Subject: Small camera crawler for house and street sewers

Hello,

We survey sewers for towns and housing companies. Our big vehicles do not enter the smaller pipes, so we want a tethered, wheeled pipe inspection crawler with a camera. We would build 200 a year.

It must drive in straight pipes from 200 mm bore up, on runs of 50 m, at 10 m a minute or more, over deposits 12 mm high between its wheels. To get it through a chamber, keep it under 450 mm long, connector included, and under 5 kg without tether. The camera must look ahead and square at the wall all the way round, take no more than 10 s for a full turn, and never need unwinding. It brings its own light.

Our reel and tether stay. The tether is 8 mm thick, weighs 60 g/m, and has a power pair, an RS-485 pair, a balanced video pair and aramid fibre. The reel gives 48 V DC, 45 W continuously and 70 W for a few seconds.

It works in gritty sewage, to IP68 at 10 m of water, from -10 to 50 °C. Crews knock it about: allow five times its weight on any one wheel, or sideways on the camera. If it dies we pull it out by the tether with up to 500 N, and none of that may reach the electrical connector. One drive part cut by debris must not leave a wheel dead. Crews must be able to change the camera unit without opening the vehicle's sealed body.

Our works cost should stay below €3,500. We are a turning and milling shop with one fitter for this job, and can spend €5,000 on moulds and special tools in total.

Regards,
Head of Equipment

## Design

**What the pipe and the tether ask**

- Tether drag over 50 m: 50 × 0.06 kg × 9.81 × 0.5 (friction) = 15 N.
- Grip at an estimated 4.5 kg: 4.5 × 9.81 × 0.6 = 26 N on a flat floor. Weight is useful here, so I use most of the 5 kg.
- Knock: 5 × 5 kg × 9.81 = about 250 N on one wheel or on the camera's side.
- Water at 10 m: 0.1 MPa.
- Recovery: 500 N, shared by two ropes.

**Design decisions**

1. **Wheels that fit the curve.** Four 100 mm wheels stand on a 114 mm track. In a 200 mm pipe the round tyres touch the wall about 38° from the bottom, and the rims, 130 mm over all, clear it by about 2.5 mm. Their outer edges are 86 mm across, 2 mm less than the inner ones, and have a 1 mm bevel, so the tyre's shoulder, 2 mm off the wall, stands ahead of the metal. Edges of full size, barely bevelled, would leave 1.4 mm. The lowest part between the wheels is a drive belt, 16 mm above a flat floor. Wheels of 90 mm would leave 11 mm and miss the 12 mm target.

2. **Two motors, not four.** The gearmotors are 78 mm long and each needs 35 mm more to its axle. Two pairs in line need 2 × 113 = 226 mm between axles. The wheelbase is 150 mm, and adding 76 mm would make the crawler 481 mm long. Motors laid across, end to end, would take 156 mm, more than the width over the wheels. So two motors lie side by side lengthwise, and each turns a rear axle through mitre gears. The wheels steer by skidding.

3. **Belts to the front wheels.** An inner shaft with three more mitre gears a side would stay clean, but costs gears, bearings and fitting time. The €3,500 aim decides for bought 7 mm polyurethane belts, stretched on by 6 to 7%, with no tensioner. There are two a side, so a cut one leaves the other driving. The pulley reaches back over the bearing carrier, which puts both belts' pull between the two axle bearings.

4. **Torque.** In the 200 mm pipe the slanted contact raises grip to 26 / cos 38° = 33 N. That is 33 / 2 × 0.049 m = 0.8 N m a side. The drive is rated at 1.2 N m, 2.4 at peak, and the gearhead takes 3. At 1.2 N m the mitre teeth carry 1.2 / 0.0084 = 143 N. Each pinion runs in its own two bearings and takes only torque from the motor shaft, so tooth force does not bend that shaft.

5. **Axles for knocks and grit.** Two 698 bearings stand 13.5 mm apart. A 250 N knock, 13 mm outside the outer one, loads it with 250 × 26.5 / 13.5 = 490 N, against a static rating of about 900 N. The 8 mm journal sees 250 × 13 / 50 = 65 MPa on a flat floor, and just over 90 in the 200 mm pipe, where the load leans inward. Two shaft seals stand back to back, one facing the water and one the gas. All four corners share one axle, carrier, pulley and wheel, again for cost.

6. **A hull that opens from below.** The hull is milled from 6061 aluminium; a die casting would need tooling beyond the budget. Its roof is 2.5 mm thick over a 46 mm wide bay: 0.1 × 46² / (2 × 2.5²) = 17 MPa at 10 m, with no gas pressure inside. The floor is an 8 mm plate of 316 stainless steel weighing 0.87 kg. In aluminium it would weigh 0.29 kg and cost 3.4 N of grip. A 6 mm deck on top takes the camera mount's threads, which the thin roof could not hold.

7. **A camera that turns inside a fixed dome.** Turning the whole head would need running seals in the grit. Here barrel and dome stand still, sealed by O-rings, and a gimbal moves in dry gas. Roll is endless through a 12-way slip ring. Its motor gives 0.1 × 52 / 18 = 0.29 N m before losses, against the 0.2 it is rated for. Tilt goes 95° each way to stop pins, with a 0.1 N m motor geared 1:1 for a rating of 0.05. Moving parts of under 150 g, even 5 mm off the axis, ask only 0.007 N m. A hood with a foam ring keeps lamp glare off the lens.

8. **A head that comes off.** A saddle with two M5 screws clamps the neck. A 250 N side knock at the dome's centre, 107 mm ahead of the saddle, gives 27 N m and 8 MPa in the neck. The head's lead runs outside to a sealed plug on the hull.

9. **Pull past the plug.** Two steel ropes run from M5 studs in the tail to a clamp on the tether. At 250 N each, a stud sees 250 / 14.2 = 18 MPa. The tether's loop to its angled plug is longer than the ropes need, so they tighten first.

10. **Leads that move.** The camera and lamp ribbons cross the tilt joint as a loose three-turn coil. In the hull, clips hold the harness beside the board and acetal caps cover the front axles' turning ends. Hull and head are filled with dry nitrogen to 0.5 bar, and sensors report a loss.

**Making**

- Milled: belly plate in 316 stainless; hull, deck, mount, saddle cap, bulkhead, flange and camera fork in 6061; board carrier in acetal. The hull's room has 5.5 mm corners, so a 10 mm cutter can reach its 33.5 mm depth.
- Turned, then milled or drilled: carriers, pulleys, wheels, neck, barrel, camera holder, clamp halves.
- Stub axles: 420 stainless, turned, induction-hardened and ground.
- Tyres: nitrile rubber vulcanised onto the wheels, cleats included, in one mould.
- Small turned parts: inner-ring spacers, axle collars, pivots and slotted cap in stainless; roll housing, its outer-ring spacer, rings and lens hood in 6061; axle caps and slip ring holder in acetal. The head's gears are turned, then hobbed.
- Circuit boards: etched and soldered by a board maker.
- Coil spool and cup: nylon powder printing, which needs no tool.
- Sleeve and lead bush: cut from silicone tube.
- Bought: gearmotors, mitre gears, bearings, seals, belts, dome, slip ring, camera, connectors, valves, heat sensor, hot-surface sign.

**Assembly and service**

1. Fit sockets, valve and rope studs to the hull, and lay it on its back. Glue the heat sensor to its side wall.
2. Screw in the motor unit, then the front caps and the four axle cartridges. Check the gear mesh through the open belly.
3. Plug the harness and the heat sensor into the board on the belly plate, and close.
4. Fit deck, hot-surface sign, pulleys, belts and wheels.
5. Build the gimbal on the bench. Lock flange and neck onto the barrel, slide the gimbal in, and fit the dome.
6. Clamp the head, lay its lead, fit the mount, plug in, and clamp the tether.

Belts change with the wheels off. The head comes off after its plug, the mount and the saddle cap.

**Check against the brief**

| Target | Verdict |
|---|---|
| 200 mm bore | Met with new tyres; rims clear by about 2.5 mm, and may touch as the rubber wears. The wear at which a wheel is changed must be found by test |
| 50 m run | To be tested on clean floors; 26 N against 15 N, but slime may halve the grip, and 13 N is a miss. So the tyres have cleats, between 24 grooves that are 4 mm deep at the crown and 2.6 mm where the tyre meets the smallest pipe. They must keep a friction of 0.4 in slime, for 4.5 × 9.81 × 0.4 = 18 N, to be proved by towing 50 m of the tether through a slimy pipe; until then the miss stands. The cleats make the mould dearer |
| 10 m/min | Met while the hull is below 70 °C; 41 rpm gives 12.5 in the smallest pipe |
| 12 mm deposits | Met; 16 mm under the belts |
| 450 mm long | Met; 405 mm, dome to plug |
| 5 kg | 4.5 kg estimated; to be weighed |
| View ahead and square to the wall | Met; 95° each way, endless roll |
| Full turn in 10 s | Met; 9 s at 40°/s |
| Own light | Fitted; glare in the dome to be tested |
| 48 V, 45 W | To be tested; about 38 W of loads / 0.9 = 42 W, which leaves 3 W for losses in the tether. At 45 / 48 = 0.94 A that is 3.4 Ω there and back; the buyer must tell us the real figure. With both motors at their 1 A limit, about 60 W, plus 7 W in such a tether: under 70 W, but the controller must end it within seconds |
| IP68, 10 m | To be tested |
| -10 to 50 °C | To be tested; at rated load 25 W of loss over 0.05 m² of hull means some 45 K of rise in still air. At 50 °C that is a 95 °C hull, which burns hands, so a heat sensor on the hull's side wall slows the motors to hold it at 70 °C. The test must also find how much hotter the hull gets beside the motors, and the sensor's setting allows for that. That allows 25 × 20 / 45 = 11 W of loss, at which 10 m/min is to be tested. For the heat that stays, the deck carries a hot-surface sign, and the manual calls for heat-resistant gloves |
| Knocks | Weight on a wheel and a side knock on the neck hold by the sums above: the axle's 90 MPa stands against a yield of over 300, the neck's 8 against about 240. The saddle's grip under 27 N m is still to be worked out. A purely sideways blow on a tyre is a miss: 250 × 50 / 13.5 = 930 N on a bearing rated for about 900. The bearings must stand further apart or be larger. The rest to be tested |
| 500 N recovery | Ropes and studs carry it, even all on one side: 500 / 14.2 = 35 MPa in a stud that yields at about 200, and a 3 mm steel rope breaks above 4 kN. The clamp's grip on the tether to be tested; if it slips, the plug takes the pull, and the sleeve must be longer or squeezed harder |
| One drive part cut | Two belts a side; driving on the inner one alone to be tested |
| Camera change | Met; the hull stays shut |
| €3,500 | Not costed; belts, shared corner parts and two motors serve it. Parts and hours must be priced before release |
| €5,000 tooling | Not costed; machining from stock and a single tyre mould serve it. The mould needs a quote |
| 200 a year, one fitter | Not shown; some 220 working days leave 1.1 for each crawler, so the first builds must be timed |

Still open: the inner belt bends round only 4.7 times its own thickness, where makers usually ask for about eight, so it is a wear part and needs a larger pulley or a thinner belt. The dome is the foremost point and takes head-on knocks itself; its strength must be worked out, or guard bars added. A trade-off I accept: in the smallest pipe the camera sits about 21 mm below the centre.

design.py (build123d, millimetres) builds the pieces and their assembly, and ends with product, the parts list, where each made piece names the folder of its shop programs. Its other words: bodies: what moves as one, the first standing still; joins: how the copies of a body hold; joints: a tree, each at 0 in the pose drawn; stops: copies that meet at the end of a range; couples: gears, screws, belts and cables; rolls: how it runs on the floor; cables: drawn only; order: each copy with the way it comes from, and how far; show: about six seconds of the product at work; along: threaded on before the wire is fixed; yearly: how many are made in a year; spec: the ratings, loads, sizes and flows of such a product; drives: what moves each axis; tools: tool points with their payload; tolerances: datums, sizes and fits that matter, by piece. Part 1 of 3:

FILE: design.py
"""Tethered pipe inspection crawler: four skid-steered wheels and a roll-and-tilt camera behind a dome.

The camera looks along -y. Hull pieces are drawn in the product's frame. Axle pieces lie on their own z axis,
with z measured outward from the crawler's centre plane; head pieces with z forward from the back of the saddle;
fork and camera pieces from the centre of the dome.
"""
import math

from build123d import *


# ---------------------------------------------------------------- standards
PITCH = {1.6: 0.35, 2: 0.4, 2.5: 0.45, 3: 0.5, 4: 0.7, 5: 0.8}  # ISO metric coarse
CLEAR = {1.6: 1.8, 2: 2.4, 2.5: 2.9, 3: 3.4, 4: 4.5, 5: 5.5}  # ISO 273 clearance holes
CAP_HEAD = {2: (3.8, 1.5), 2.5: (4.5, 2), 3: (5.5, 2.5), 4: (7, 3), 5: (8.5, 4)}  # ISO 4762: head, key
SINK = {2: 4.5, 3: 6.8}  # countersinks for ISO 10642
CORD, SEAL_W, SEAL_DEPTH = 1.5, 2, 1.15  # every O-ring and its groove
SLIP = 0.04  # comes off the diameter of a spigot
LEAD_IN = 0.5
DOWEL_TIGHT, DOWEL_FREE, NECK_PIN_TIGHT = 2.98, 3.02, 2.48  # reamers for ISO 2338 pins of 3 and 2.5
TIGHT, BOND = 0.02, 0.02  # a reamer is so much under a pressed pin, or over a bonded ring

# ---------------------------------------------------------------- running gear
WHEEL_D, TRACK, WHEELBASE = 100, 114, 150
AXLE_Z, AXLE_Y = WHEEL_D / 2, WHEELBASE / 2
TYRE_W, RIM_W, RIM_D, BED_D = 13, 16, 88, 78
OUTER_RIM_D, RIM_BEVEL = 86, 1  # the rim's outer edge stands behind the tyre's shoulder
TREAD = (24, 5, 92)  # grooves across each tyre: number, width, diameter at their floor
CLEAT_W, CLEAT_D = 11.2, 93.6  # each cleat's width, and the diameter at which its round crown begins
WHEEL_IN, WHEEL_OUT = TRACK / 2 - RIM_W / 2, TRACK / 2 + RIM_W / 2
WEB_OUT, DISH_D, PILOT_D, WHEEL_PCD = WHEEL_IN + 5, 68, 30, 42
BELT_D = 7
INNER_BELT, OUTER_BELT = (34.8, 33), (43.3, 61)  # distance from the centre plane, pitch diameter
PULLEY_IN, SMALL_D, STEP_IN, STEP_OUT, LARGE_D, SPACER_D = 30.5, 33, 38.6, 48, 64, 54
BELL_D, HUB_FLANGE, HUB_IN, HUB_SEAT, HUB_PCD = 23, 22, 58.5, 62, 16

# Stub axle and its carrier
AXLE_D, AXLE_BEARING, BEARINGS_AT = 8, (8, 19, 6), (27.5, 41)  # 698; the inner one locates, the outer one floats
SHAFT_SEAL, SEALS_AT, SEAL_RAMP = (12, 20, 5), 48, 1.6  # two seals back to back; the ramp leads their lips onto the track
GEAR_BORE, GEAR_FLAT = 6, 2.5
CLIP_AT, CLIP_W, CLIP_D = BEARINGS_AT[0] + AXLE_BEARING[2], 1.1, 19.8  # snap ring SB 19
AXLE_IN, AXLE_SHOULDER, AXLE_TAP = 19.5, 10.4, 7
SPIGOT_D, SPIGOT_IN, SPIGOT_SEAL = 22, 23, 24
EAR_IN, EAR_OUT, EAR_W, EAR_R, EAR_PITCH, EAR_PLAY = 27, 30, 26, 4.25, 35, 0.2
NOSE_D, NOSE_OUT, THROAT_D = 22, SEALS_AT + 2 * SHAFT_SEAL[2], 17
GUARD_IN, GUARD_WALL, GUARD_PLAY = 15, 1.5, 0.2  # the cap over each front axle's inner end
CARRIER_SEATS = {AXLE_Y: (30, 16), -AXLE_Y: (0, GUARD_IN)}  # for each axle: slant of the flange, floor of the bore

# Gearmotors and mitre gears
MOTOR_D, MOTOR_L, MOTOR_X, MOTOR_FACE = 22, 78, 11.5, 40
MOTOR_PILOT, MOTOR_PCD, MOTOR_HOLE, MOTOR_SHAFT = 10, 19, 2.2, 20
TANG_W, TANG_L, TANG_PLAY, TANG_RELIEF = 4, 8, 0.2, 6.6  # the shaft's tip: across its two flats, length that drives, play; the pinion's bore behind it
MITRE_M, MITRE_Z, MITRE_FACE, MITRE_HUB, MITRE_TOE = 1, 20, 4.5, 11, 7.8
PINION_BEARING, PINION_SEATS, PINION_RELIEF = (10, 15, 4), (43.5, 57), (13, 1)  # 6700
BULKHEAD_END = PINION_SEATS[1] + PINION_BEARING[2]
BULKHEAD_W, BULKHEAD_TOP, BULKHEAD_BOSS = 36.8, 61, 8.7
FOOT_Z, FOOT_T, FOOT_Y = 37, 5, (48, 87)  # the foot also guards the harness from the gears
FOOT_SCREWS, FOOT_DOWELS = [(-5.5, 77), (5.5, 77)], [(-12, 82.5), (12, 82.5)]

# ---------------------------------------------------------------- hull
HULL_W, TAIL_Y, NOSE_Y, SADDLE_Y = 58, 112, -127, -101
BELLY_Z, HULL_Z, HULL_TOP, DECK_Z = 20, 28, 64, 70
CORNER_R, TAIL_BEVEL, SKID, TAIL_SKID = 3, 4, 3, 1
ROOM_W, ROOM_Y, ROOM_R, LOW_CEILING = 37.6, (-96, 104), 5.5, 56
WALL_Y = (70, FOOT_Y[1])  # the cross wall that carries the motors
HIGH_Y, HIGH_CEILING = (-68, 50), 61.5  # where the high part begins, and where the bay's high part ends
BAY_W, BAY_Y = 46, (-42, WALL_Y[0])
SCALLOP = (15.3, 67.5, 6)  # x, y and radius of the room for each pinion
SEAL_PATH = [(22, -99.5), (22, -49), (26, -42), (26, 73), (22, 80), (22, 107.5)]  # right half
BELLY_SCREWS = [(s * 26, y) for s in (-1, 1) for y in (-92, -54, 85, 107)]
BELLY_DOWELS = [(26, 96), (-26, -66)]  # the second stands in a slot
BELLY_RECESS = (6.6, 3.3)  # width and depth of the notch for each screw head
LUG_X, LUG_W, LUG_Y, PIN_Y = 23, 4, (54, 96.5), 92.5
DECK_W, DECK_GAP = 57, (0.6, 4.5)  # gap beside and ahead of each lug
PIN_L = 8
PIN_DEPTH = PIN_L - LUG_W
DECK_SCREWS = [(-22.3, -92), (22.3, -92)]
SIGN_AT, SIGN_R, SIGN_T = (-13, 20), 14.4, 0.5  # hot-surface sign, beside the camera lead
GLAND_AT, GLAND_NOTCH, VALVE_AT = (-4, 93.5), 17.5, (11, 101.5)
GLAND_KNEE, GLAND_REACH, GLAND_TURN = 15, 12, 15
SOCKET_AT, STUD_X, STUD_Z = (0, 42), 21, 55  # on the tail
LEAD_SHANK, TETHER_SHANK, KEY_PLAY, KEY_R = (12, 5.2), (14, 6.2), 0.15, 2.1  # diameter and flat of each socket; play and corners of the D-holes that clock them
LEAD_FLANGE, LEAD_NUT, NUT_ROOM = 17, (14, 3), 20  # the nut: across flats, height; the room takes a socket spanner
SOCKET_FLANGE, SOCKET_T, SOCKET_PITCH, SOCKET_TAP = 24, 3, 18.3, 5.8  # square flange of a size 10 shell, MIL-DTL-26482
LEAD_SEAL, TETHER_SEAL = 12.5, 14.5  # bores of the O-rings under the two flanges
SOCKET_SCREWS = [(a * SOCKET_PITCH / 2, b * SOCKET_PITCH / 2) for a in (-1, 1) for b in (-1, 1)]
LEAD_D, TETHER_D, ROPE_D = 7, 8, 3.6

BELLY_TAP, EAR_TAP, DECK_TAP, SADDLE_TAP, STUD_TAP, FOOT_TAP, BOARD_TAP = 6.2, 5.8, 7, 11, 8.5, 8.2, 4.5  # depths of blind threads
WHEEL_TAP, PINCH_TAP, HEAD_TAP, LED_TAP = 8.2, 11, 5.5, 4.2

# Main board and its carrier
BOARD_T, BOARD_W, BOARD_Y, CARRIER_T = 1.6, 35, (-94, 46), 3
BOARD_SCREWS = [(s * 13.5, y) for s in (-1, 1) for y in (-90, -26, 42)]
MAIN_SOCKETS = {"left motor": (8.5, -45), "right motor": (-8.5, -45), "lead": (-8, -54.5), "tether": (8, -54.5), "heat": (-7, -68)}
HEAT_AT, HEAT_SENSOR = (-66, 36), (3.5, 7, 2)  # y and z on the hull's left wall; height, length, thickness
HARNESS_D, HARNESS_AT, HARNESS_CLIPS = 2.5, (20.6, 34), (30, -15)  # x and z of its run beside the board; y of the clips
BOARD_TOP = HULL_Z + CARRIER_T + BOARD_T

# ---------------------------------------------------------------- camera mount
HEAD_Z, BLOCK, BLOCK_BEVEL = 60, 60, 8.5
TOP_Z = HEAD_Z + BLOCK / 2
MOUNT_W, MOUNT_END, MOUNT_R, SHOULDER_R, SHOULDER_Y, TAPER, BLEND_R = 52, -17, 26.5, 36, -59, 30, 16
MOUNT_SCREWS, MOUNT_SEAT, MOUNT_BORE = [(-15.5, -24), (15.5, -24)], 74.5, 8
MOUNT_ROOM = (30, -73.5, 84)  # width, rear end, ceiling
CHANNEL_W, CHANNEL_X, CHANNEL_BENDS, CHANNEL_TOP = 9, 8.4, (-34, -58), 80.5  # leads the cable past the slotted cap
BUSH_D, BUSH_L, BUSH_Y, BUSH_WAY, BUSH_SEAT = 11, 10, -22.5, 18, 85.5
CAP_Y, CAP_D, CAP_H, CAP_SLOT, CAP_TURN = -69, 16, 2.5, 1.5, 32
SEAM, SPLIT = 0.3, 0.5
SADDLE_SCREWS, SADDLE_SEAT, SADDLE_NOTCH = [(-24.5, -114), (24.5, -114)], 80, 10
HEAD_GLAND = (4.8, 8.6)  # off the head's axis
GLAND_RELIEF = (18, -86, HEAD_Z - SPLIT)  # width, rear end, floor
DECK_WAY = (-76, 7, -66)  # rear end of the deck's front notch; width and rear end of the lead's slot in it

# ---------------------------------------------------------------- camera head
NECK_D, NECK_BACK, NECK_FLOOR = 40, 5.5, 12
NECK_BORE, NECK_SEAT, NECK_STEP = 34, 32, 27  # the O-ring passes under the lock screws' holes to a smaller seat
COLLAR_AT, NECK_COLLAR, FLANGE_AT, BARREL_AT = SADDLE_Y - NOSE_Y, 50, 40, 56
JOINT_AT, NECK_PIN_R = (FLANGE_AT + BARREL_AT) / 2, 22.5
PINCH_X, PINCH_SEAT, PINCH_BORE, SLIT_AT, SLIT_W = 24, 18, 9.5, 12, 1.5
FLUTE_R, FLUTE_DEPTH, FLUTE_AT = 10, 2, 8  # in each side of the flange
LOCK_AT, LOCK_HOLE, LOCK_DEPTH = 31, 4.2, 2
LOCK_TURNS = (90, 200, 340)  # uneven, so that the barrel goes in one way only
BARREL_D, RING_D, RING_AT, RING_END, RING_THREAD = 56, 64, 104, 117, 60
BARREL_SPIGOT, BARREL_SEAL, BARREL_THROAT, BARREL_FLOOR, BARREL_BORE = 19, 21, 25, 61.5, 47.5
INDEX_NOTCH = (6, 1.5, 3)  # marks the top of the barrel: width, depth, length
PORT_AT, PORT_TURN, PORT_SEAT, PORT_SPOT, PORT_THREAD = 66, -35, 27.2, 13, (6, 0.75)  # the head's fill port, low on the barrel's side
SEAT_D, RETAINER_THREAD, RETAINER_BORE, RETAINER_L, RETAINER_SLOT = 49, 50, 46, 6, (3, 1.5)
DOME_SEAT, DOME_LIP, DOME_FLANGE = 113, 53, (58.4, 2)
DOME_R, DOME_WALL, PIVOT_AT = 27.5, 2.5, 133

# Roll axis
SPUR_M, ROLL_TEETH, PINION_TEETH, TILT_TEETH, BACKLASH = 0.5, 52, 18, 38, 0.04
ROLL_CENTRES, TILT_CENTRES = SPUR_M * (ROLL_TEETH + PINION_TEETH) / 2, SPUR_M * TILT_TEETH
PLATE_BACK, PLATE_FRONT, BOSS_BACK, BOSS_D, BOSS_FLAT = 92.5, 96, 79, 33, 12.2
PLATE_D = SEAT_D - 2 * SLIP
ROLL_BEARING, ROLL_BEARINGS_AT, LIP_D = (12, 21, 5), (81, 90), 19  # 6801
ROLL_GEAR_AT, SPINDLE_END, SPINDLE_BORE, FORK_PILOT = (100, 103.5), 78.5, 5, 8
SLIP_RING_D, SLIP_RING_AT, HOLDER_BACK = 12.4, (58, 77.5), 75
HEAD_BOARD_D, HEAD_SCREWS = 46, [(9.7, 9.7), (-9.7, -9.7)]
HEAD_SOCKETS = {"lead": (0, 10.6, 0), "roll": (10.6, 0.5, 90), "slip ring": (-10.6, 1.7, 90)}
BOARD_NOTCH = (-8, 11.8)  # for the roll motor, the home switch's lead and the clocking pin
CLOCK_AT, CLOCK_PIN, CLOCK_HOLE = (-9.3, -17.5), (4, 40), (4.2, 3)  # the pin clocks the housing in the barrel's floor
HOME_AT, HOME_SWITCH, HOME_GAP, MAGNET_AT, MAGNET = (8.6, -14), (3, 18), 1, (7.2, -13.2), 2
VENT_AT, VENT_D = (0, 20), 5
MICRO_W, MICRO_H, MICRO_L, MICRO_HOLES, MICRO_SHAFT, MICRO_FLAT = 12, 10, 30, 9, 10, 1  # N20 gearmotor
HUB_D, HUB_L, TOOTH_W = 7.6, 3.5, 3

# Tilt axis, from the dome's centre
FORK_BASE, FORK_T, FORK_W, FORK_GAP, FORK_TIP = ROLL_GEAR_AT[1] - PIVOT_AT, 3.5, 18, 23, 7
FORK_SCREWS = [(x, y) for x in (-5.5, 5.5) for y in (-7, 7)]
TILT_BEARING, TILT_FLANGE = (5, 10, 4), (11.6, 0.8)  # MF105ZZ, bonded with retaining compound
TILT_SEAT = TILT_BEARING[1] + BOND
STOP_PINS, STOP_PIN = [(-6.1, -12.5), (6.1, -12.5)], (2.5, 6)  # the holder's flange meets them at the ends of the tilt
TILT_GEAR_AT = FORK_GAP / 2 + FORK_T + 0.5
HOLDER_D, HOLDER_REAR, HOLDER_FLAT, HOLDER_BOSS, HOLDER_FLANGE = 23, -9, 10.2, (6.5, 10.6), (38, 8.4)
CAMERA_D, CAMERA_REAR, CAMERA_SCREW, LED_SCREW_X, PIN_IN, PIN_D = 14, -7.5, -2, 9.3, 7.2, 4.98
SHAFT_SCREW, SHAFT_FLAT, SHAFT_FLAT_L, SPOT_FACE = 8.5, 2, 2.8, (3, 6)  # the spot face: diameter, distance from the axis
REAR_BORE, LEAD_WAY, LEAD_WAY_D, LEAD_NOTCH = 12, (5, 5), 4, 2.2  # the channel beside the camera, and the depth of its way out under the LED ring
LED_AT, LED_BOARD_D, LED_BORE, LED_PCD, LED_PLACES = 11.4, 40, 12.6, 35, 20
HOOD_D, HOOD_WEB, HOOD_COLLAR, HOOD_TIP, LENS_HEAD = 31, (15.5, 17), 20, 19.5, (13.5, 19)
HOOD_FOAM = (26, 20, 3.5)
TILT_POSE, TILT_RANGE = 6, 95

# Clock spring: the flat leads of camera and lamp cross the tilt joint side by side in a loose coil
FLAT_WIRE, FLEX_WIRE, CAMERA_CORES, LAMP_CORES = 0.8, 0.5, 4, 3  # thickness of fixed flat runs, and of the ribbons of fine-stranded AWG 32 in FEP
COIL_HUB, COIL_ROOM, COIL_H, COIL_TURNS, COIL_WALL, COIL_GAP = 10, 17, 3.9, 3, 0.8, 0.5  # it can take 155 degrees each way
ARM_OUT = FORK_GAP / 2 + FORK_T
COIL_FLOOR, CUP_D = ARM_OUT + COIL_WALL, COIL_ROOM + 2 * COIL_WALL
COIL_ROOF = COIL_FLOOR + COIL_H
PIVOT_HEAD, PIVOT_END, HUB_FLAT = 5.5, 21.2, 4.1
CUP_CLIP, CUP_WINDOW = (55, 75), 120  # degrees from the line of sight: the clip that grips the leads, and the end of the window behind it
ARM_GROOVE, FLOOR_NOTCH, SPOOL_PEGS, SPOOL_PEG, PEG_HOLE = (4, 0.6), 7, [(-5.5, -6), (5.5, -6)], 2, 2.2  # the groove: width, depth
TIE_W, TIE_WALL, TIE_SPAN = 6.4, 0.6, (-19, -15)

# ---------------------------------------------------------------- tether clamp, from its middle toward the crawler
CLAMP_D, CLAMP_L, CLAMP_CONE, CLAMP_END_D, CLAMP_BLEND = 36, 58, 14, 20, 20
SLEEVE_D, SLEEVE_SPAN, SLEEVE_SQUEEZE = 15, (-27, 40), 1.2
CLAMP_X, CLAMP_HOLES, CLAMP_SEAT, CLAMP_SINK = 12, (2, -10), 5, 7.6
ROPE_X, ROPE_WAY, STOP_D, STOP_DEPTH, STOP_SPAN = 12, 4, 6, 3.1, (7, 15)
CLAMP_AT, CLAMP_YAW, CLAMP_ROLL = (60, 329, CLAMP_D / 2), 13, -42

UP, DOWN = (Align.CENTER, Align.CENTER, Align.MIN), (Align.CENTER, Align.CENTER, Align.MAX)
CUT = Mode.SUBTRACT


# ================================================================ sketches and features that repeat
def bevelled(points):
    """(diameter, z) points of a turned outline; a third number chamfers that corner."""
    out = []
    for k, (d, z, *size) in enumerate(points):
        if not size:
            out.append((d, z))
            continue
        for other in (points[k - 1], points[(k + 1) % len(points)]):
            dr, dz = (other[0] - d) / 2, other[1] - z
            step = size[0] / math.hypot(dr, dz)
            out.append((d + 2 * dr * step, z + dz * step))
    return out


def half_section(points):
    with BuildSketch(Plane.XZ) as section:
        with BuildLine():
            Polyline(*[(d / 2, z) for d, z in bevelled(points)], close=True)
        make_face()
    return section.sketch


def band(d0, d1, z0, z1):
    """The section of a ring or of a turned groove."""
    return half_section([(d0, z0), (d1, z0), (d1, z1), (d0, z1)])


def plan(width, span, radius=0, x=0):
    """A rectangle, so wide in x, between two values of y."""
    with BuildSketch() as shape:
        with Locations((x, sum(span) / 2)):
            Rectangle(width, abs(span[1] - span[0]))
        if radius:
            fillet(shape.vertices(), radius)
    return shape.sketch


def level(sketch, z):
    return Plane.XY.offset(z) * sketch


def facing(normal, points):
    return Locations(*[Plane(p, z_dir=normal) for p in points])


def at_height(z, points, normal=(0, 0, 1)):
    return facing(normal, [(x, y, z) for x, y in points])


def around(pcd, count, start=0):
    turns = [math.radians(start + 360 * k / count) for k in range(count)]
    return [(pcd / 2 * math.cos(a), pcd / 2 * math.sin(a)) for a in turns]


def hole(d, depth, mouth=0):
    Cylinder(d / 2, depth, align=DOWN, mode=CUT)
    if mouth:
        Cone(d / 2, d / 2 + mouth, mouth, align=DOWN, mode=CUT)


def pilot_depth(size, depth):
    return depth + 1.6 * PITCH[size]


def blind_thread(size, depth):
    hole(size, depth)
    hole(size - PITCH[size], pilot_depth(size, depth))


def reamed(d, depth):
    hole(d, depth)
    hole(d - 0.2, depth + 0.6)


def dowel_slot(at, turn):
    with BuildSketch() as slot:
        with Locations(at):
            SlotOverall(4, DOWEL_FREE, rotation=turn)
    return slot.sketch


def countersunk(size, depth):
    hole(CLEAR[size], depth, (SINK[size] - CLEAR[size]) / 2)


def flatted(d, flat):
    """A round section with one flat on +x."""
    with BuildSketch() as section:
        Circle(d / 2)
        with Locations((flat, 0)):
            Rectangle(d, d, align=(Align.MIN, Align.CENTER), mode=CUT)
    return section.sketch


def d_hole(d, flat):
    """The hole that clocks a socket whose shank has a flat on +x."""
    with BuildSketch() as section:
        add(flatted(d + 2 * KEY_PLAY, flat + KEY_PLAY))
        fillet(section.vertices(), KEY_R)
    return section.sketch


def two_flats(d, across):
    with BuildSketch() as section:
        Circle(d / 2)
        Rectangle(across, 2 * d, mode=Mode.INTERSECT)
    return section.sketch


def half_tooth(r, pitch_r, teeth, backlash):
    """Half the angle of a 20 degree involute tooth at radius r."""
    pressure = math.radians(20)
    local = math.acos(min(1, pitch_r * math.cos(pressure) / r))
    return math.pi / (2 * teeth) - backlash / (2 * pitch_r) + math.tan(pressure) - pressure - math.tan(local) + local


def tooth_gap(flank):
    """The gap between two teeth, about +x, from three (radius, half angle) points of its flank."""
    sides = [[(r * math.cos(a), s * r * math.sin(a)) for r, a in flank] for s in (-1, 1)]
    with BuildSketch() as gap:
        with BuildLine():
            for side in sides:
                ThreePointArc(*side)
            for end in (0, 2):
                Line(sides[0][end], sides[1][end])
        make_face()
    return gap.sketch


def spur_gaps(teeth):
    r = SPUR_M * teeth / 2
    radii = (r - 1.25 * SPUR_M, r, r + 1.2 * SPUR_M)
    gap = tooth_gap([(q, math.pi / teeth - half_tooth(q, r, teeth, BACKLASH)) for q in radii])
    with BuildSketch() as gaps:
        with PolarLocations(0, teeth, 180 / teeth):
            add(gap)
    return gaps.sketch


def tip_diameter(teeth):
    return SPUR_M * (teeth + 2)


# ================================================================ hull, belly plate, deck
def hull_plan():
    return plan(HULL_W, (NOSE_Y, TAIL_Y), CORNER_R)


def room_plan(span, bay=BAY_Y):
    with BuildSketch() as room:
        add(plan(ROOM_W, span, ROOM_R))
        add(plan(BAY_W, bay, ROOM_R))
        with Locations([(s * SCALLOP[0], SCALLOP[1]) for s in (-1, 1)]):
            Circle(SCALLOP[2])
    return room.sketch


def tail_room_plan():
    with BuildSketch() as room:
        add(plan(ROOM_W, (WALL_Y[1], ROOM_Y[1]), ROOM_R))
        with Locations(GLAND_AT):
            Circle(NUT_ROOM / 2)
    return room.sketch


def room_levels():
    """The dry room's plans, each with the height that it reaches."""
    return [(room_plan(ROOM_Y), FOOT_Z), (room_plan((ROOM_Y[0], WALL_Y[0])) + tail_room_plan(), LOW_CEILING),
            (room_plan((HIGH_Y[0], WALL_Y[0]), (BAY_Y[0], HIGH_Y[1])), HIGH_CEILING)]


def seal_plan():
    """What the middle line of the belly seal encloses."""
    with BuildSketch() as inside:
        with BuildLine():
            Polyline(*SEAL_PATH, *[(-x, y) for x, y in reversed(SEAL_PATH)], close=True)
        make_face()
        fillet(inside.vertices(), 8)
    return inside.sketch


def ear_plan(play=0.0):
    """The carrier's diamond flange."""
    radii = ((0, EAR_W / 2 + play), (EAR_PITCH / 2, EAR_R + play))
    lean = math.acos((EAR_W / 2 - EAR_R) / (EAR_PITCH / 2))
    (x0, y0), (x1, y1) = [(x + r * math.cos(lean), r * math.sin(lean)) for x, r in radii]
    with BuildSketch() as ears:
        with BuildLine():
            for s in (-1, 1):
                ThreePointArc((-x0, s * y0), (0, s * radii[0][1]), (x0, s * y0))
                ThreePointArc((s * x1, y1), (s * sum(radii[1]), 0), (s * x1, -y1))
                for t in (-1, 1):
                    Line((t * x0, s * y0), (t * x1, s * y1))
        make_face()
    return ears.sketch


def carrier_plane(side, y):
    """A carrier's frame on the centre plane: z outward, x through its screws."""
    slant = math.radians(CARRIER_SEATS[y][0])
    return Plane((0, y, AXLE_Z), (0, -math.cos(slant), math.sin(slant)), (side, 0, 0))


def lug_plans():
    return [plan(LUG_W, LUG_Y, x=s * (LUG_X + LUG_W / 2)) for s in (-1, 1)]


def relief_plan():
    return plan(GLAND_RELIEF[0], (SADDLE_Y - 10, GLAND_RELIEF[1]), 4.5, HEAD_GLAND[0])


def lengthwise(y):
    """A plane across the crawler at y: its x and y are the product's x and z, and it faces forward."""
    return Plane.XZ.offset(-y)


HULL_GLAND = Pos(*GLAND_AT, HULL_TOP) * Rot(0, 0, GLAND_TURN)
TAIL = Pos(SOCKET_AT[0], TAIL_Y, SOCKET_AT[1]) * Rot(-90, 0, 0)


def make_hull():
    with BuildPart() as hull:
        extrude(level(hull_plan(), HULL_Z), HULL_TOP - HULL_Z)
        for lug in lug_plans():
            extrude(level(lug, HULL_TOP), DECK_Z - HULL_TOP)
        with BuildSketch(Plane.YZ):  # tail bevel and the step of the saddle
            Polygon((TAIL_Y, HULL_TOP - TAIL_BEVEL), (TAIL_Y, HULL_TOP), (TAIL_Y - TAIL_BEVEL, HULL_TOP), align=None)
            with Locations((SADDLE_Y, HEAD_Z - SPLIT)):
                Rectangle(BLOCK, BLOCK, align=(Align.MAX, Align.MIN))
        extrude(amount=HULL_W, both=True, mode=CUT)
        with BuildSketch(lengthwise(SADDLE_Y)):  # lower half of the saddle
            with Locations((0, HEAD_Z)):
                Circle(NECK_D / 2)
        extrude(amount=COLLAR_AT, mode=CUT)
        extrude(level(relief_plan(), GLAND_RELIEF[2]), BLOCK, mode=CUT)
        # The dry room and its seal
        for room, ceiling in room_levels():
            extrude(level(room, HULL_Z), ceiling - HULL_Z, mode=CUT)
        with BuildSketch(Plane.XY.offset(HULL_Z)):
            offset(seal_plan(), SEAL_W / 2)
            offset(seal_plan(), -SEAL_W / 2, mode=CUT)
        extrude(amount=SEAL_DEPTH, mode=CUT)
        with at_height(HULL_Z, BELLY_SCREWS, (0, 0, -1)):
            blind_thread(3, BELLY_TAP)
        with at_height(HULL_Z, BELLY_DOWELS[:1], (0, 0, -1)):
            reamed(DOWEL_FREE, 5)
        extrude(level(dowel_slot(BELLY_DOWELS[1], 90), HULL_Z), 5, mode=CUT)
        with at_height(FOOT_Z, FOOT_SCREWS, (0, 0, -1)):
            blind_thread(4, FOOT_TAP)
        with at_height(FOOT_Z, FOOT_DOWELS, (0, 0, -1)):
            reamed(DOWEL_TIGHT, 4)
        # Seats of the four bearing carriers
        for side in (-1, 1):
            for y, (_, floor) in CARRIER_SEATS.items():
                seat = carrier_plane(side, y).offset(EAR_IN)
                extrude(seat * ear_plan(EAR_PLAY), HULL_W, mode=CUT)
                with Locations(seat):
                    hole(SPIGOT_D, EAR_IN - floor, LEAD_IN)
                    with Locations(around(EAR_PITCH, 2)):
                        blind_thread(3, EAR_TAP)
            with facing((side, 0, 0), [(side * (LUG_X + LUG_W), PIN_Y, (HULL_TOP + DECK_Z) / 2)]):
                hole(3, LUG_W)
        with at_height(HULL_TOP, DECK_SCREWS):
            blind_thread(3, DECK_TAP)
        with at_height(HEAD_Z - SPLIT, SADDLE_SCREWS):
            blind_thread(5, SADDLE_TAP)
        extrude(HULL_GLAND * d_hole(*LEAD_SHANK), LOW_CEILING - HULL_TOP, mode=CUT)
        with at_height(HULL_TOP, [VALVE_AT]):
            hole(5, HULL_TOP - LOW_CEILING)  # M5 fill valve
        extrude(TAIL * d_hole(*TETHER_SHANK), ROOM_Y[1] - TAIL_Y, mode=CUT)
        with Locations([TAIL * Pos(x, y) for x, y in SOCKET_SCREWS]):
            blind_thread(3, SOCKET_TAP)
        with facing((0, 1, 0), [(s * STUD_X, TAIL_Y, STUD_Z) for s in (-1, 1)]):
            blind_thread(5, STUD_TAP)
        with facing((0, -1, 0), [(0, NOSE_Y, HEAD_Z - NECK_PIN_R)]):
            reamed(NECK_PIN_TIGHT, 5)  # clocks the head
    return hull.part


def belly_notches():
    width = BELLY_RECESS[0]
    with BuildSketch() as notches:
        with Locations([(x + math.copysign(width, x), y) for x, y in BELLY_SCREWS]):
            SlotCenterToCenter(2 * width, width)
    return notches.sketch


def make_belly_plate():
    """Closes the hull, carries the main board, and is the ballast. Its coat keeps the steel from eating the hull"""
    with BuildPart() as plate:
        extrude(level(hull_plan(), BELLY_Z), HULL_Z - BELLY_Z)
        with BuildSketch(Plane.YZ):
            for y, way, size in ((NOSE_Y, 1, SKID), (TAIL_Y, -1, TAIL_SKID)):
                with BuildLine():
                    Polyline((y, BELLY_Z), (y + way * size, BELLY_Z), (y, BELLY_Z + size), close=True)
                make_face()
        extrude(amount=HULL_W, both=True, mode=CUT)
        extrude(level(belly_notches(), BELLY_Z), BELLY_RECESS[1], mode=CUT)
        with at_height(HULL_Z, BELLY_SCREWS):
            hole(CLEAR[3], HULL_Z - BELLY_Z)
        with at_height(HULL_Z, BELLY_DOWELS):
            reamed(DOWEL_TIGHT, 4)
        with at_height(HULL_Z, BOARD_SCREWS):
            blind_thread(3, BOARD_TAP)
    return plate.part


def deck_plan():
    with BuildSketch() as deck:
        add(plan(DECK_W, (SADDLE_Y, LUG_Y[1])))
        for s in (-1, 1):
            add(plan(20, (LUG_Y[0] - DECK_GAP[1], TAIL_Y), 2.2, s * (LUG_X - DECK_GAP[0] + 10)), mode=CUT)
        add(plan(GLAND_NOTCH, (GLAND_AT[1] - GLAND_NOTCH / 2, TAIL_Y), 3.5, GLAND_AT[0]), mode=CUT)
        # Room for the head's gland, and the way of the camera lead
        add(plan(MOUNT_ROOM[0], (SADDLE_Y - 10, DECK_WAY[0]), 3), mode=CUT)
        add(plan(DECK_WAY[1], (SADDLE_Y, DECK_WAY[2]), 3, CHANNEL_X - 0.4), mode=CUT)
    return deck.sketch


def make_deck():
    thick = DECK_Z - HULL_TOP
    with BuildPart() as deck:
        extrude(level(deck_plan(), HULL_TOP), thick)
        with at_height(DECK_Z, DECK_SCREWS):
            countersunk(3, thick)
        with at_height(DECK_Z, MOUNT_SCREWS):
            hole(4, thick)
        with at_height(DECK_Z, [(0, CAP_Y)]):
            hole(5, thick)
        for s in (-1, 1):
            with facing((s, 0, 0), [(s * (LUG_X - DECK_GAP[0]), PIN_Y, DECK_Z - thick / 2)]):
                hole(3.2, PIN_DEPTH)  # takes the tip of the lug's pin
    return deck.part


# ================================================================ camera mount and saddle
def mount_line():
    """The mount's round outline about the head's axis, as (radius, y)."""
    foot = SHOULDER_Y + (SHOULDER_R - MOUNT_R) / math.tan(math.radians(TAPER))
    with BuildLine() as line:
        FilletPolyline((MOUNT_R, MOUNT_END), (MOUNT_R, foot), (SHOULDER_R, SHOULDER_Y), (SHOULDER_R, SADDLE_Y), radius=BLEND_R)
    return line.line


def mount_rooms():
    """The lead's channel and the room for the gland, each with its ceiling"""
    with BuildSketch() as channel:
        with BuildLine():
            FilletPolyline((0, BUSH_Y - BUSH_L), (0, CHANNEL_BENDS[0]), (CHANNEL_X, CHANNEL_BENDS[1]), (CHANNEL_X, MOUNT_ROOM[1] - CHANNEL_W), radius=CHANNEL_W - 2)
            offset(amount=CHANNEL_W / 2)
        make_face()
    return [(channel.sketch, CHANNEL_TOP), (plan(MOUNT_ROOM[0], (SADDLE_Y - 10, MOUNT_ROOM[1]), 4.5), MOUNT_ROOM[2])]


def bush_seat():
    """Squeezes the lead's bush onto the deck"""
    with BuildSketch() as seat:
        with Locations((0, DECK_Z)):
            SlotOverall(2 * BUSH_D - 1, BUSH_D, rotation=90)
    return seat.sketch


def make_camera_mount():
    with BuildPart() as mount:
        with BuildSketch(Plane.XY.offset(HEAD_Z)):
            with BuildLine():
                add(mount_line())
                Polyline((SHOULDER_R, SADDLE_Y), (0, SADDLE_Y), (0, MOUNT_END), (MOUNT_R, MOUNT_END))
            make_face()
        revolve(axis=Axis((0, 0, HEAD_Z), (0, 1, 0)))
        extrude(level(plan(MOUNT_W, (SADDLE_Y, MOUNT_END)), DECK_Z), TOP_Z - DECK_Z, mode=Mode.INTERSECT)
        for room, ceiling in mount_rooms():
            extrude(level(room, DECK_Z), ceiling - DECK_Z, mode=CUT)
        extrude(lengthwise(MOUNT_END) * bush_seat(), BUSH_WAY, mode=CUT)
        with at_height(TOP_Z, MOUNT_SCREWS):
            hole(MOUNT_BORE, TOP_Z - MOUNT_SEAT)
            hole(CLEAR[4], TOP_Z - DECK_Z)
        with at_height(TOP_Z, [(0, BUSH_Y)]):
            hole(6, TOP_Z - BUSH_SEAT)
            hole(4, TOP_Z - DECK_Z)
        with at_height(TOP_Z, [(0, CAP_Y)]):
            hole(CLEAR[5], TOP_Z - DECK_Z)
    return mount.part


CAP_SHANK, CAP_THREAD = TOP_Z - HULL_TOP - 0.8, 9
CAP_OUTLINE = [(0, -CAP_SHANK), (5, -CAP_SHANK, LEAD_IN), (5, 0), (CAP_D, 0), (CAP_D, CAP_H, LEAD_IN), (0, CAP_H)]


def make_slotted_cap():
    """Locks the mount on the deck."""
    with BuildPart() as cap:
        revolve(half_section(CAP_OUTLINE), Axis.Z)
        with Locations((0, 0, CAP_H)):
            Box(2 * CAP_D, CAP_SLOT, CAP_SLOT, align=DOWN, mode=CUT)
    return cap.part


def block_face():
    with BuildSketch() as face:
        Rectangle(BLOCK, BLOCK)
        chamfer(face.vertices(), BLOCK_BEVEL)
    return face.sketch


def saddle_face():
    with BuildSketch() as face:
        add(block_face())
        Circle(NECK_D / 2, mode=CUT)
        with Locations((0, SPLIT)):
            Rectangle(2 * BLOCK, BLOCK, align=(Align.CENTER, Align.MAX), mode=CUT)
    return face.sketch


def saddle_notches():
    r = SADDLE_NOTCH / 2
    return [plan(4 * r, (y + r, NOSE_Y - 2 * r), r, x + math.copysign(r, x)) for x, y in SADDLE_SCREWS]


def make_saddle_cap():
    with BuildPart() as cap:
        extrude(lengthwise(SADDLE_Y - SEAM) * Pos(0, HEAD_Z) * saddle_face(), COLLAR_AT - SEAM)
        for notch in saddle_notches():
            extrude(level(notch, SADDLE_SEAT), BLOCK, mode=CUT)
        with at_height(SADDLE_SEAT, SADDLE_SCREWS):
            hole(CLEAR[5], BLOCK)
    return cap.part


# ================================================================ wheel drives
def bulkhead_face():
    with BuildSketch() as face:
        add(plan(BULKHEAD_W, (FOOT_Z - FOOT_T, BULKHEAD_TOP)))
        with Locations((-MOTOR_X, AXLE_Z), (MOTOR_X, AXLE_Z)):
            Circle(BULKHEAD_BOSS)
        fillet(face.vertices().filter_by(lambda v: abs(v.Y - AXLE_Z) < BULKHEAD_BOSS), 4.5)
    return face.sketch


MOTOR_SCREWS = around(MOTOR_PCD, 3, 180)
BULKHEAD_SCREWS = [(s * (MOTOR_X + x), AXLE_Z + z) for s in (-1, 1) for x, z in MOTOR_SCREWS]


def make_motor_bulkhead():
    """Carries both gearmotors and the bearings of their pinions, and hangs under the hull's cross wall."""
    sole, length = FOOT_Z - FOOT_T, BULKHEAD_END - MOTOR_FACE
    with BuildPart() as bulkhead:
        extrude(lengthwise(BULKHEAD_END) * bulkhead_face(), length)
        extrude(level(plan(BULKHEAD_W, FOOT_Y), sole), FOOT_T)
        extrude(level(plan(BAY_W, (MOTOR_FACE, FOOT_Y[0])), sole), FOOT_T, mode=CUT)  # clears the main board
        with facing((0, 1, 0), [(x, BULKHEAD_END, AXLE_Z) for x in (-MOTOR_X, MOTOR_X)]):
            hole(PINION_BEARING[1] + BOND, BULKHEAD_END - PINION_SEATS[0], 0.3)
            hole(PINION_RELIEF[0], BULKHEAD_END - PINION_SEATS[0] + PINION_RELIEF[1])
        with facing((0, -1, 0), [(x, MOTOR_FACE, AXLE_Z) for x in (-MOTOR_X, MOTOR_X)]):
            hole(MOTOR_PILOT, length, 0.3)
        with facing((0, -1, 0), [(x, MOTOR_FACE, z) for x, z in BULKHEAD_SCREWS]):
            hole(MOTOR_HOLE, length)
        with at_height(FOOT_Z, FOOT_SCREWS):
            hole(CLEAR[4], FOOT_T)
        with at_height(FOOT_Z, FOOT_DOWELS[:1]):
            hole(DOWEL_FREE, FOOT_T)
        extrude(level(dowel_slot(FOOT_DOWELS[1], 0), sole), FOOT_T, mode=CUT)
    return bulkhead.part


def sleeve_outline(bore, outside, length):
    return [(bore, 0), (outside, 0), (outside, length), (bore, length, 0.3)]


GEAR_TOE = MOTOR_X + MITRE_TOE
PINION_SPACER = (PINION_BEARING[0] + 0.05, 12, PINION_SEATS[1] - PINION_SEATS[0] - PINION_BEARING[2])
AXLE_SPACER = (AXLE_D + 0.05, 11, BEARINGS_AT[1] - CLIP_AT)
AXLE_COLLAR = (GEAR_BORE + 0.05, MITRE_HUB, BEARINGS_AT[0] - GEAR_TOE)


def make_pinion_spacer():
    return turned(sleeve_outline(*PINION_SPACER))


def make_axle_spacer():
    return turned(sleeve_outline(*AXLE_SPACER))


def make_axle_collar():
    """Takes the gear's place on a front axle."""
    return turned(sleeve_outline(*AXLE_COLLAR))


GUARD_D, GUARD_OUT = SPIGOT_D - GUARD_PLAY, SPIGOT_IN - GUARD_PLAY
GUARD_OUTLINE = [(0, GUARD_IN), (GUARD_D, GUARD_IN, 0.8), (GUARD_D, GUARD_OUT), (GUARD_D - 2 * GUARD_WALL, GUARD_OUT), (GUARD_D - 2 * GUARD_WALL, GUARD_IN + GUARD_WALL),
                 (0, GUARD_IN + GUARD_WALL)]


def make_axle_cap():
    """Keeps the harness off a front axle's turning end. It lies trapped between the bore's floor and the carrier."""
    return turned(GUARD_OUTLINE)


EAR_L = EAR_PITCH + 2 * EAR_R
CARRIER_OUTLINE = [(THROAT_D, SPIGOT_IN, 0.8), (SPIGOT_D - SLIP, SPIGOT_IN, 0.3), (SPIGOT_D - SLIP, EAR_IN), (EAR_L + 1, EAR_IN), (EAR_L + 1, EAR_OUT), (NOSE_D, EAR_OUT),
                   (NOSE_D, NOSE_OUT), (SHAFT_SEAL[1], NOSE_OUT, LEAD_IN), (SHAFT_SEAL[1], SEALS_AT), (AXLE_BEARING[1], SEALS_AT, 0.2), (AXLE_BEARING[1], BEARINGS_AT[0]),
                   (THROAT_D, BEARINGS_AT[0])]


def make_bearing_carrier():
    with BuildPart() as carrier:
        revolve(half_section(CARRIER_OUTLINE), Axis.Z)
        extrude(ear_plan(), NOSE_OUT, mode=Mode.INTERSECT)
        revolve(band(SPIGOT_D - 2 * SEAL_DEPTH, SPIGOT_D, SPIGOT_SEAL, SPIGOT_SEAL + SEAL_W), Axis.Z, mode=CUT)
        revolve(band(THROAT_D, CLIP_D, CLIP_AT, CLIP_AT + CLIP_W), Axis.Z, mode=CUT)
        with at_height(EAR_OUT, around(EAR_PITCH, 2)):
            countersunk(3, EAR_OUT - EAR_IN)
    return carrier.part


AXLE_STEP, JOURNAL_END, HUB_SCREWS = BEARINGS_AT[0] + 0.2, BEARINGS_AT[1] + AXLE_BEARING[2], around(HUB_PCD, 4)
AXLE_OUTLINE = [(0, AXLE_IN), (GEAR_BORE - 0.02, AXLE_IN, 0.3), (GEAR_BORE - 0.02, AXLE_STEP), (AXLE_D, AXLE_STEP, 0.3), (AXLE_D, JOURNAL_END), (AXLE_SHOULDER, JOURNAL_END),
                (SHAFT_SEAL[0], JOURNAL_END + SEAL_RAMP), (SHAFT_SEAL[0], HUB_IN, LEAD_IN), (HUB_FLANGE - SLIP, HUB_IN), (HUB_FLANGE - SLIP, HUB_SEAT, 0.3), (0, HUB_SEAT)]


def make_stub_axle():
    """Its flange centres and carries the pulley. The seals run on a hardened track that no bearing passes over."""
    with BuildPart() as axle:
        revolve(half_section(AXLE_OUTLINE), Axis.Z)
        with Locations((GEAR_FLAT - 0.02, 0, AXLE_IN)):  # flat for the mitre gear
            Box(AXLE_D, AXLE_D, AXLE_STEP - AXLE_IN, align=(Align.MIN, Align.CENTER, Align.MIN), mode=CUT)
        with at_height(AXLE_IN, [(0, 0)], (0, 0, -1)):
            blind_thread(3, AXLE_TAP)
        with at_height(HUB_SEAT, HUB_SCREWS):
            hole(3, HUB_SEAT - HUB_IN)
    return axle.part


def board_plan():
    return plan(BOARD_W, BOARD_Y, 4)


def carrier_windows():
    return [plan(BOARD_W - 4, (-85, -31), 2), plan(BOARD_W - 10, (-21, 37), 2)]


def make_board_carrier():
    with BuildPart() as carrier:
        with BuildSketch():
            add(board_plan())
            add(carrier_windows(), mode=CUT)
            with Locations(BOARD_SCREWS):
                Circle(CLEAR[3] / 2, mode=CUT)
        extrude(amount=CARRIER_T)
    return carrier.part


def make_main_board():
    with BuildPart() as board:
        extrude(board_plan(), BOARD_T)
        with at_height(BOARD_T, BOARD_SCREWS):
            hole(3.2, BOARD_T)
    return board.part


# ================================================================ pulley, wheel, tyre
PULLEY_OUTLINE = [(BELL_D, PULLEY_IN), (SMALL_D, PULLEY_IN), (SMALL_D, STEP_IN), (LARGE_D, STEP_IN), (LARGE_D, STEP_OUT), (SPACER_D, STEP_OUT), (SPACER_D, WHEEL_IN),
                  (PILOT_D - SLIP, WHEEL_IN), (PILOT_D - SLIP, WHEEL_OUT, LEAD_IN), (0, WHEEL_OUT), (0, HUB_SEAT), (HUB_FLANGE, HUB_SEAT), (HUB_FLANGE, HUB_IN + LEAD_IN), (BELL_D, HUB_IN)]


def make_pulley():
    with BuildPart() as pulley:
        revolve(half_section(PULLEY_OUTLINE), Axis.Z)
        with BuildSketch(Plane.XZ):
            for z, pitch_d in (INNER_BELT, OUTER_BELT):
                with Locations((pitch_d / 2 + BELT_D / 2, z)):
                    SlotCenterToCenter(BELT_D, BELT_D)
        revolve(axis=Axis.Z, mode=CUT)
        with at_height(WHEEL_OUT, HUB_SCREWS):
            countersunk(3, WHEEL_OUT - HUB_SEAT)
        with at_height(WHEEL_IN, around(WHEEL_PCD, 3)):
            blind_thread(4, WHEEL_TAP)
    return pulley.part


WHEEL_OUTLINE = [(PILOT_D, WHEEL_IN, LEAD_IN), (RIM_D, WHEEL_IN, LEAD_IN), (RIM_D, TRACK / 2), (OUTER_RIM_D, TRACK / 2), (OUTER_RIM_D, WHEEL_OUT, RIM_BEVEL), (DISH_D + 6, WHEEL_OUT), (DISH_D, WHEEL_OUT - 3),
                 (DISH_D, WEB_OUT), (PILOT_D, WEB_OUT)]
TYRE_SPAN = (TRACK / 2 - TYRE_W / 2, TRACK / 2 + TYRE_W / 2)


def make_wheel():
    with BuildPart() as wheel:
        revolve(half_section(WHEEL_OUTLINE), Axis.Z)
        revolve(band(BED_D, WHEEL_D, *TYRE_SPAN), Axis.Z, mode=CUT)
        with at_height(WEB_OUT, around(WHEEL_PCD, 3)):
            hole(CLEAR[4], WEB_OUT - WHEEL_IN)
    return wheel.part


def make_tyre():
    """A ring with round-topped cleats. A cleat, not a groove, stands at the bottom."""
    inner, outer = TYRE_SPAN
    count, width, floor = TREAD
    turn = 360 / count - math.degrees(2 * width / floor)
    low, high = TRACK / 2 - CLEAT_W / 2, TRACK / 2 + CLEAT_W / 2
    ring = half_section([(BED_D, inner), (RIM_D, inner), (floor, inner + 0.5), (floor, outer - 0.5), (RIM_D, outer), (BED_D, outer)])
    with BuildSketch(Plane.XZ) as cleat:  # its foot is sunk in the ring
        with BuildLine():
            Polyline((CLEAT_D / 2, low), (RIM_D / 2, low), (RIM_D / 2, high), (CLEAT_D / 2, high))
            ThreePointArc((CLEAT_D / 2, high), (WHEEL_D / 2, TRACK / 2), (CLEAT_D / 2, low))
        make_face()
    with BuildPart() as tyre:
        revolve(Rot(0, 0, 180 / count) * ring, Axis.Z)
        for k in range(count):
            revolve(Rot(0, 0, 360 * k / count - turn / 2) * cleat.sketch, Axis.Z, turn)
    return tyre.part


# ================================================================ shell of the camera head
NECK_END = BARREL_AT
NECK_OUTLINE = [(0, NECK_BACK), (NECK_D - SLIP, NECK_BACK, LEAD_IN), (NECK_D - SLIP, COLLAR_AT), (NECK_COLLAR, COLLAR_AT, LEAD_IN), (NECK_COLLAR, FLANGE_AT, LEAD_IN),
                (NECK_D - SLIP, FLANGE_AT), (NECK_D - SLIP, NECK_END, LEAD_IN), (NECK_BORE, NECK_END, 0.8), (NECK_BORE, NECK_STEP), (NECK_SEAT, NECK_STEP - 2.5),
                (NECK_SEAT, NECK_FLOOR), (0, NECK_FLOOR)]
LOCKS = [Rot(0, 0, turn) * Pos(0, 0, LOCK_AT) * Rot(0, 90, 0) for turn in LOCK_TURNS]  # z outward from the head's axis


def make_neck():
    with BuildPart() as neck:
        revolve(half_section(NECK_OUTLINE), Axis.Z)
        with at_height(NECK_FLOOR, [HEAD_GLAND]):
            hole(12, NECK_FLOOR)  # M12 x 1.5 cable gland
        with at_height(COLLAR_AT, [(0, -NECK_PIN_R)], (0, 0, -1)):
            hole(2.6, 4)
        with Locations([lock * Pos(0, 0, NECK_COLLAR / 2) for lock in LOCKS]):
            hole(4, NECK_COLLAR / 4)
    return neck.part


def flange_face():
    with BuildSketch() as face:
        add(block_face())
        with Locations([(s * (BLOCK / 2 + FLUTE_R - FLUTE_DEPTH), s * FLUTE_AT) for s in (-1, 1)]):
            Circle(FLUTE_R, mode=CUT)
    return face.sketch


def make_camera_flange():
    """A pinch collar that squeezes the neck's thin end onto the barrel's spigot, and fends the head off the pipe."""
    with BuildPart() as flange:
        extrude(level(flange_face(), FLANGE_AT), BARREL_AT - FLANGE_AT)
        for z, way in ((FLANGE_AT, -1), (BARREL_AT, 1)):
            with at_height(z, [(0, 0)], (0, 0, way)):
                hole(NECK_D, BARREL_AT - FLANGE_AT, LEAD_IN)
        with Locations((BLOCK / 2, SLIT_AT, JOINT_AT)):
            Box(BLOCK, SLIT_W, BLOCK, mode=CUT)
        with facing((0, 1, 0), [(PINCH_X, BLOCK / 2, JOINT_AT)]):
            hole(PINCH_BORE, BLOCK / 2 - PINCH_SEAT)
            hole(CLEAR[5], BLOCK / 2 - SLIT_AT)
        with facing((0, 1, 0), [(PINCH_X, SLIT_AT - SLIT_W / 2, JOINT_AT)]):
            blind_thread(5, PINCH_TAP)
    return flange.part


BARREL_OUTLINE = [(BARREL_THROAT, BARREL_SPIGOT), (NECK_SEAT - SLIP, BARREL_SPIGOT, 0.8), (NECK_SEAT - SLIP, NECK_STEP - 0.5), (NECK_BORE - SLIP, NECK_STEP + 0.5),
                  (NECK_BORE - SLIP, BARREL_AT), (BARREL_D, BARREL_AT), (BARREL_D, RING_AT - 5), (RING_D - 1, RING_AT - 1.5), (RING_D - 1, RING_AT - SEAM),
                  (RING_THREAD, RING_AT - SEAM), (RING_THREAD, DOME_SEAT - SEAL_DEPTH, 0.7), (DOME_LIP, DOME_SEAT - SEAL_DEPTH), (DOME_LIP, DOME_SEAT),
                  (RETAINER_THREAD, DOME_SEAT), (RETAINER_THREAD, PLATE_FRONT - 0.3), (SEAT_D, PLATE_FRONT - 0.3), (SEAT_D, PLATE_BACK), (BARREL_BORE, PLATE_BACK),
                  (BARREL_BORE, BARREL_FLOOR), (BARREL_THROAT, BARREL_FLOOR, 1)]
BARREL_RELIEF = (RING_THREAD - 1.5, RING_AT - SEAM, RING_AT - SEAM + 2)
RETAINER_RELIEF = (RETAINER_THREAD + 0.2, PLATE_FRONT - 0.3, PLATE_FRONT + 1.2)
PORT = Rot(0, 0, PORT_TURN) * Pos(PORT_SEAT, 0, PORT_AT) * Rot(0, 90, 0)  # z outward from the valve's seat


def index_notch():
    width, _, length = INDEX_NOTCH
    return plan(width, (BARREL_AT - length, BARREL_AT + length), 1.6)

def make_barrel():
    with BuildPart() as barrel:
        revolve(half_section(BARREL_OUTLINE), Axis.Z)
        revolve(band(NECK_SEAT - 2 * SEAL_DEPTH, NECK_SEAT, BARREL_SEAL, BARREL_SEAL + SEAL_W), Axis.Z, mode=CUT)
        revolve(band(RING_D, *BARREL_RELIEF), Axis.Z, mode=CUT)
        revolve(band(SEAT_D, *RETAINER_RELIEF), Axis.Z, mode=CUT)
        with Locations([lock * Pos(0, 0, NECK_BORE / 2) for lock in LOCKS]):  # take the tips of the lock screws
            hole(LOCK_HOLE, LOCK_DEPTH)
        with at_height(BARREL_FLOOR, [CLOCK_AT]):
            hole(*CLOCK_HOLE)
        extrude(lengthwise(BARREL_D / 2) * index_notch(), INDEX_NOTCH[1], mode=CUT)
        with Locations(PORT):
            Cylinder(PORT_SPOT / 2, BARREL_D / 2 - PORT_SEAT + 1, align=UP, mode=CUT)
            hole(PORT_THREAD[0], PORT_SEAT - BARREL_BORE / 2 + 1)
    return barrel.part


RING_LIP = DOME_SEAT + DOME_FLANGE[1]
RING_OUTLINE = [(RING_THREAD, RING_AT, 0.3), (RING_D, RING_AT, 0.3), (RING_D, RING_END, LEAD_IN), (2 * DOME_R + 0.4, RING_END), (2 * DOME_R + 0.4, RING_LIP), (RING_THREAD, RING_LIP)]
RING_RELIEF = (RING_THREAD + 0.2, RING_LIP - 2, RING_LIP)


def make_dome_ring():
    with BuildPart() as ring:
        revolve(half_section(RING_OUTLINE), Axis.Z)
        revolve(band(RING_THREAD - 1, *RING_RELIEF), Axis.Z, mode=CUT)
    return ring.part


# ================================================================ roll axis
RETAINER_OUTLINE = [(RETAINER_BORE, 0), (RETAINER_THREAD, 0, LEAD_IN), (RETAINER_THREAD, RETAINER_L, LEAD_IN), (RETAINER_BORE, RETAINER_L)]


def make_retaining_ring():
    with BuildPart() as ring:
        revolve(half_section(RETAINER_OUTLINE), Axis.Z)
        with Locations((0, 0, RETAINER_L)):  # for a lens spanner
            Box(2 * RETAINER_THREAD, *RETAINER_SLOT, align=DOWN, mode=CUT)
    return ring.part


LIP_AT = ROLL_BEARINGS_AT[1] + ROLL_BEARING[2]
HOUSING_OUTLINE = [(ROLL_BEARING[1], BOSS_BACK, LEAD_IN), (BOSS_D, BOSS_BACK), (BOSS_D, PLATE_BACK), (PLATE_D, PLATE_BACK, 0.3), (PLATE_D, PLATE_FRONT),
                   (LIP_D, PLATE_FRONT), (LIP_D, LIP_AT), (ROLL_BEARING[1], LIP_AT)]
HOUSING_HOLES = {"clocking pin": (CLOCK_AT, CLOCK_PIN[0] - TIGHT), "home switch": (HOME_AT, HOME_SWITCH[0] + BOND), "way for the dry gas": (VENT_AT, VENT_D)}
MICRO_SCREWS, MICRO_SINK = [(-MICRO_HOLES / 2, 0), (MICRO_HOLES / 2, 0)], (3.5, 1.5)


def motor_flat():
    return plan(2 * BOSS_D, (-BOSS_D, -BOSS_FLAT))


def micro_motor_holes(thick):
    """Pilot and counterbored screw holes of an N20 gearmotor that sits behind a wall so thick."""
    hole(4, thick)
    with Locations(MICRO_SCREWS):
        hole(CLEAR[1.6], thick)
        hole(*MICRO_SINK)


def make_roll_housing():
    with BuildPart() as housing:
        revolve(half_section(HOUSING_OUTLINE), Axis.Z)
        extrude(level(motor_flat(), BOSS_BACK), PLATE_BACK - BOSS_BACK, mode=CUT)
        with Locations((0, -ROLL_CENTRES, PLATE_FRONT)):
            micro_motor_holes(PLATE_FRONT - PLATE_BACK)
        with at_height(BOSS_BACK, HEAD_SCREWS, (0, 0, -1)):
            blind_thread(2.5, HEAD_TAP)
        for at, d in HOUSING_HOLES.values():
            with at_height(PLATE_FRONT, [at]):
                hole(d, PLATE_FRONT - PLATE_BACK)
    return housing.part


SPACER_L = ROLL_BEARINGS_AT[1] - ROLL_BEARINGS_AT[0] - ROLL_BEARING[2]
SPACER_OUTLINE = [(LIP_D - 0.4, 0), (ROLL_BEARING[1] - 0.1, 0), (ROLL_BEARING[1] - 0.1, SPACER_L), (LIP_D - 0.4, SPACER_L)]


def make_bearing_spacer():
    with BuildPart() as spacer:
        revolve(half_section(SPACER_OUTLINE), Axis.Z)
    return spacer.part


SPINDLE_SPACER = (ROLL_BEARING[0] + 0.05, 14.5, SPACER_L)


def make_spindle_spacer():
    """Backs the front bearing's inner ring while the spindle is pressed in."""
    return turned(sleeve_outline(*SPINDLE_SPACER))


SPINDLE_CLIP = (11.4, ROLL_BEARINGS_AT[0] - 1.2, ROLL_BEARINGS_AT[0] - 0.1)  # snap ring SW 12
SPINDLE_OUTLINE = [(SPINDLE_BORE, SPINDLE_END), (ROLL_BEARING[0], SPINDLE_END, 0.4), (ROLL_BEARING[0], LIP_AT), (14, LIP_AT), (14, PLATE_FRONT + 0.6), (23, PLATE_FRONT + 0.6),
                   (23, ROLL_GEAR_AT[0]), (tip_diameter(ROLL_TEETH), ROLL_GEAR_AT[0]), (tip_diameter(ROLL_TEETH), ROLL_GEAR_AT[1]), (FORK_PILOT, ROLL_GEAR_AT[1], 0.3),
                   (FORK_PILOT, ROLL_GEAR_AT[1] - 2), (SPINDLE_BORE, ROLL_GEAR_AT[1] - 2)]


def make_roll_gear():
    """The roll gear on its hollow spindle."""
    with BuildPart() as gear:
        revolve(half_section(SPINDLE_OUTLINE), Axis.Z)
        revolve(band(ROLL_BEARING[0] + 1, *SPINDLE_CLIP), Axis.Z, mode=CUT)
        extrude(level(spur_gaps(ROLL_TEETH), ROLL_GEAR_AT[0]), ROLL_GEAR_AT[1] - ROLL_GEAR_AT[0], mode=CUT)
        with at_height(ROLL_GEAR_AT[1], FORK_SCREWS):
            hole(2, ROLL_GEAR_AT[1] - PLATE_FRONT)
    return gear.part


def small_gear_outline(teeth):
    return [(3, 0), (tip_diameter(teeth), 0), (tip_diameter(teeth), TOOTH_W), (HUB_D, TOOTH_W), (HUB_D, TOOTH_W + HUB_L), (3, TOOTH_W + HUB_L)]


def small_gear(teeth):
    with BuildPart() as gear:
        revolve(half_section(small_gear_outline(teeth)), Axis.Z)
        extrude(spur_gaps(teeth), TOOTH_W, mode=CUT)
        with facing((1, 0, 0), [(HUB_D / 2, 0, TOOTH_W + HUB_L / 2)]):
            hole(2, HUB_D / 2)
    return gear.part


def make_roll_pinion():
    return small_gear(PINION_TEETH)


SLIP_BORE, SLIP_GROOVE = SLIP_RING_D + 0.3, (SLIP_RING_D + 2 * SEAL_DEPTH, HOLDER_BACK, HOLDER_BACK + SEAL_W)
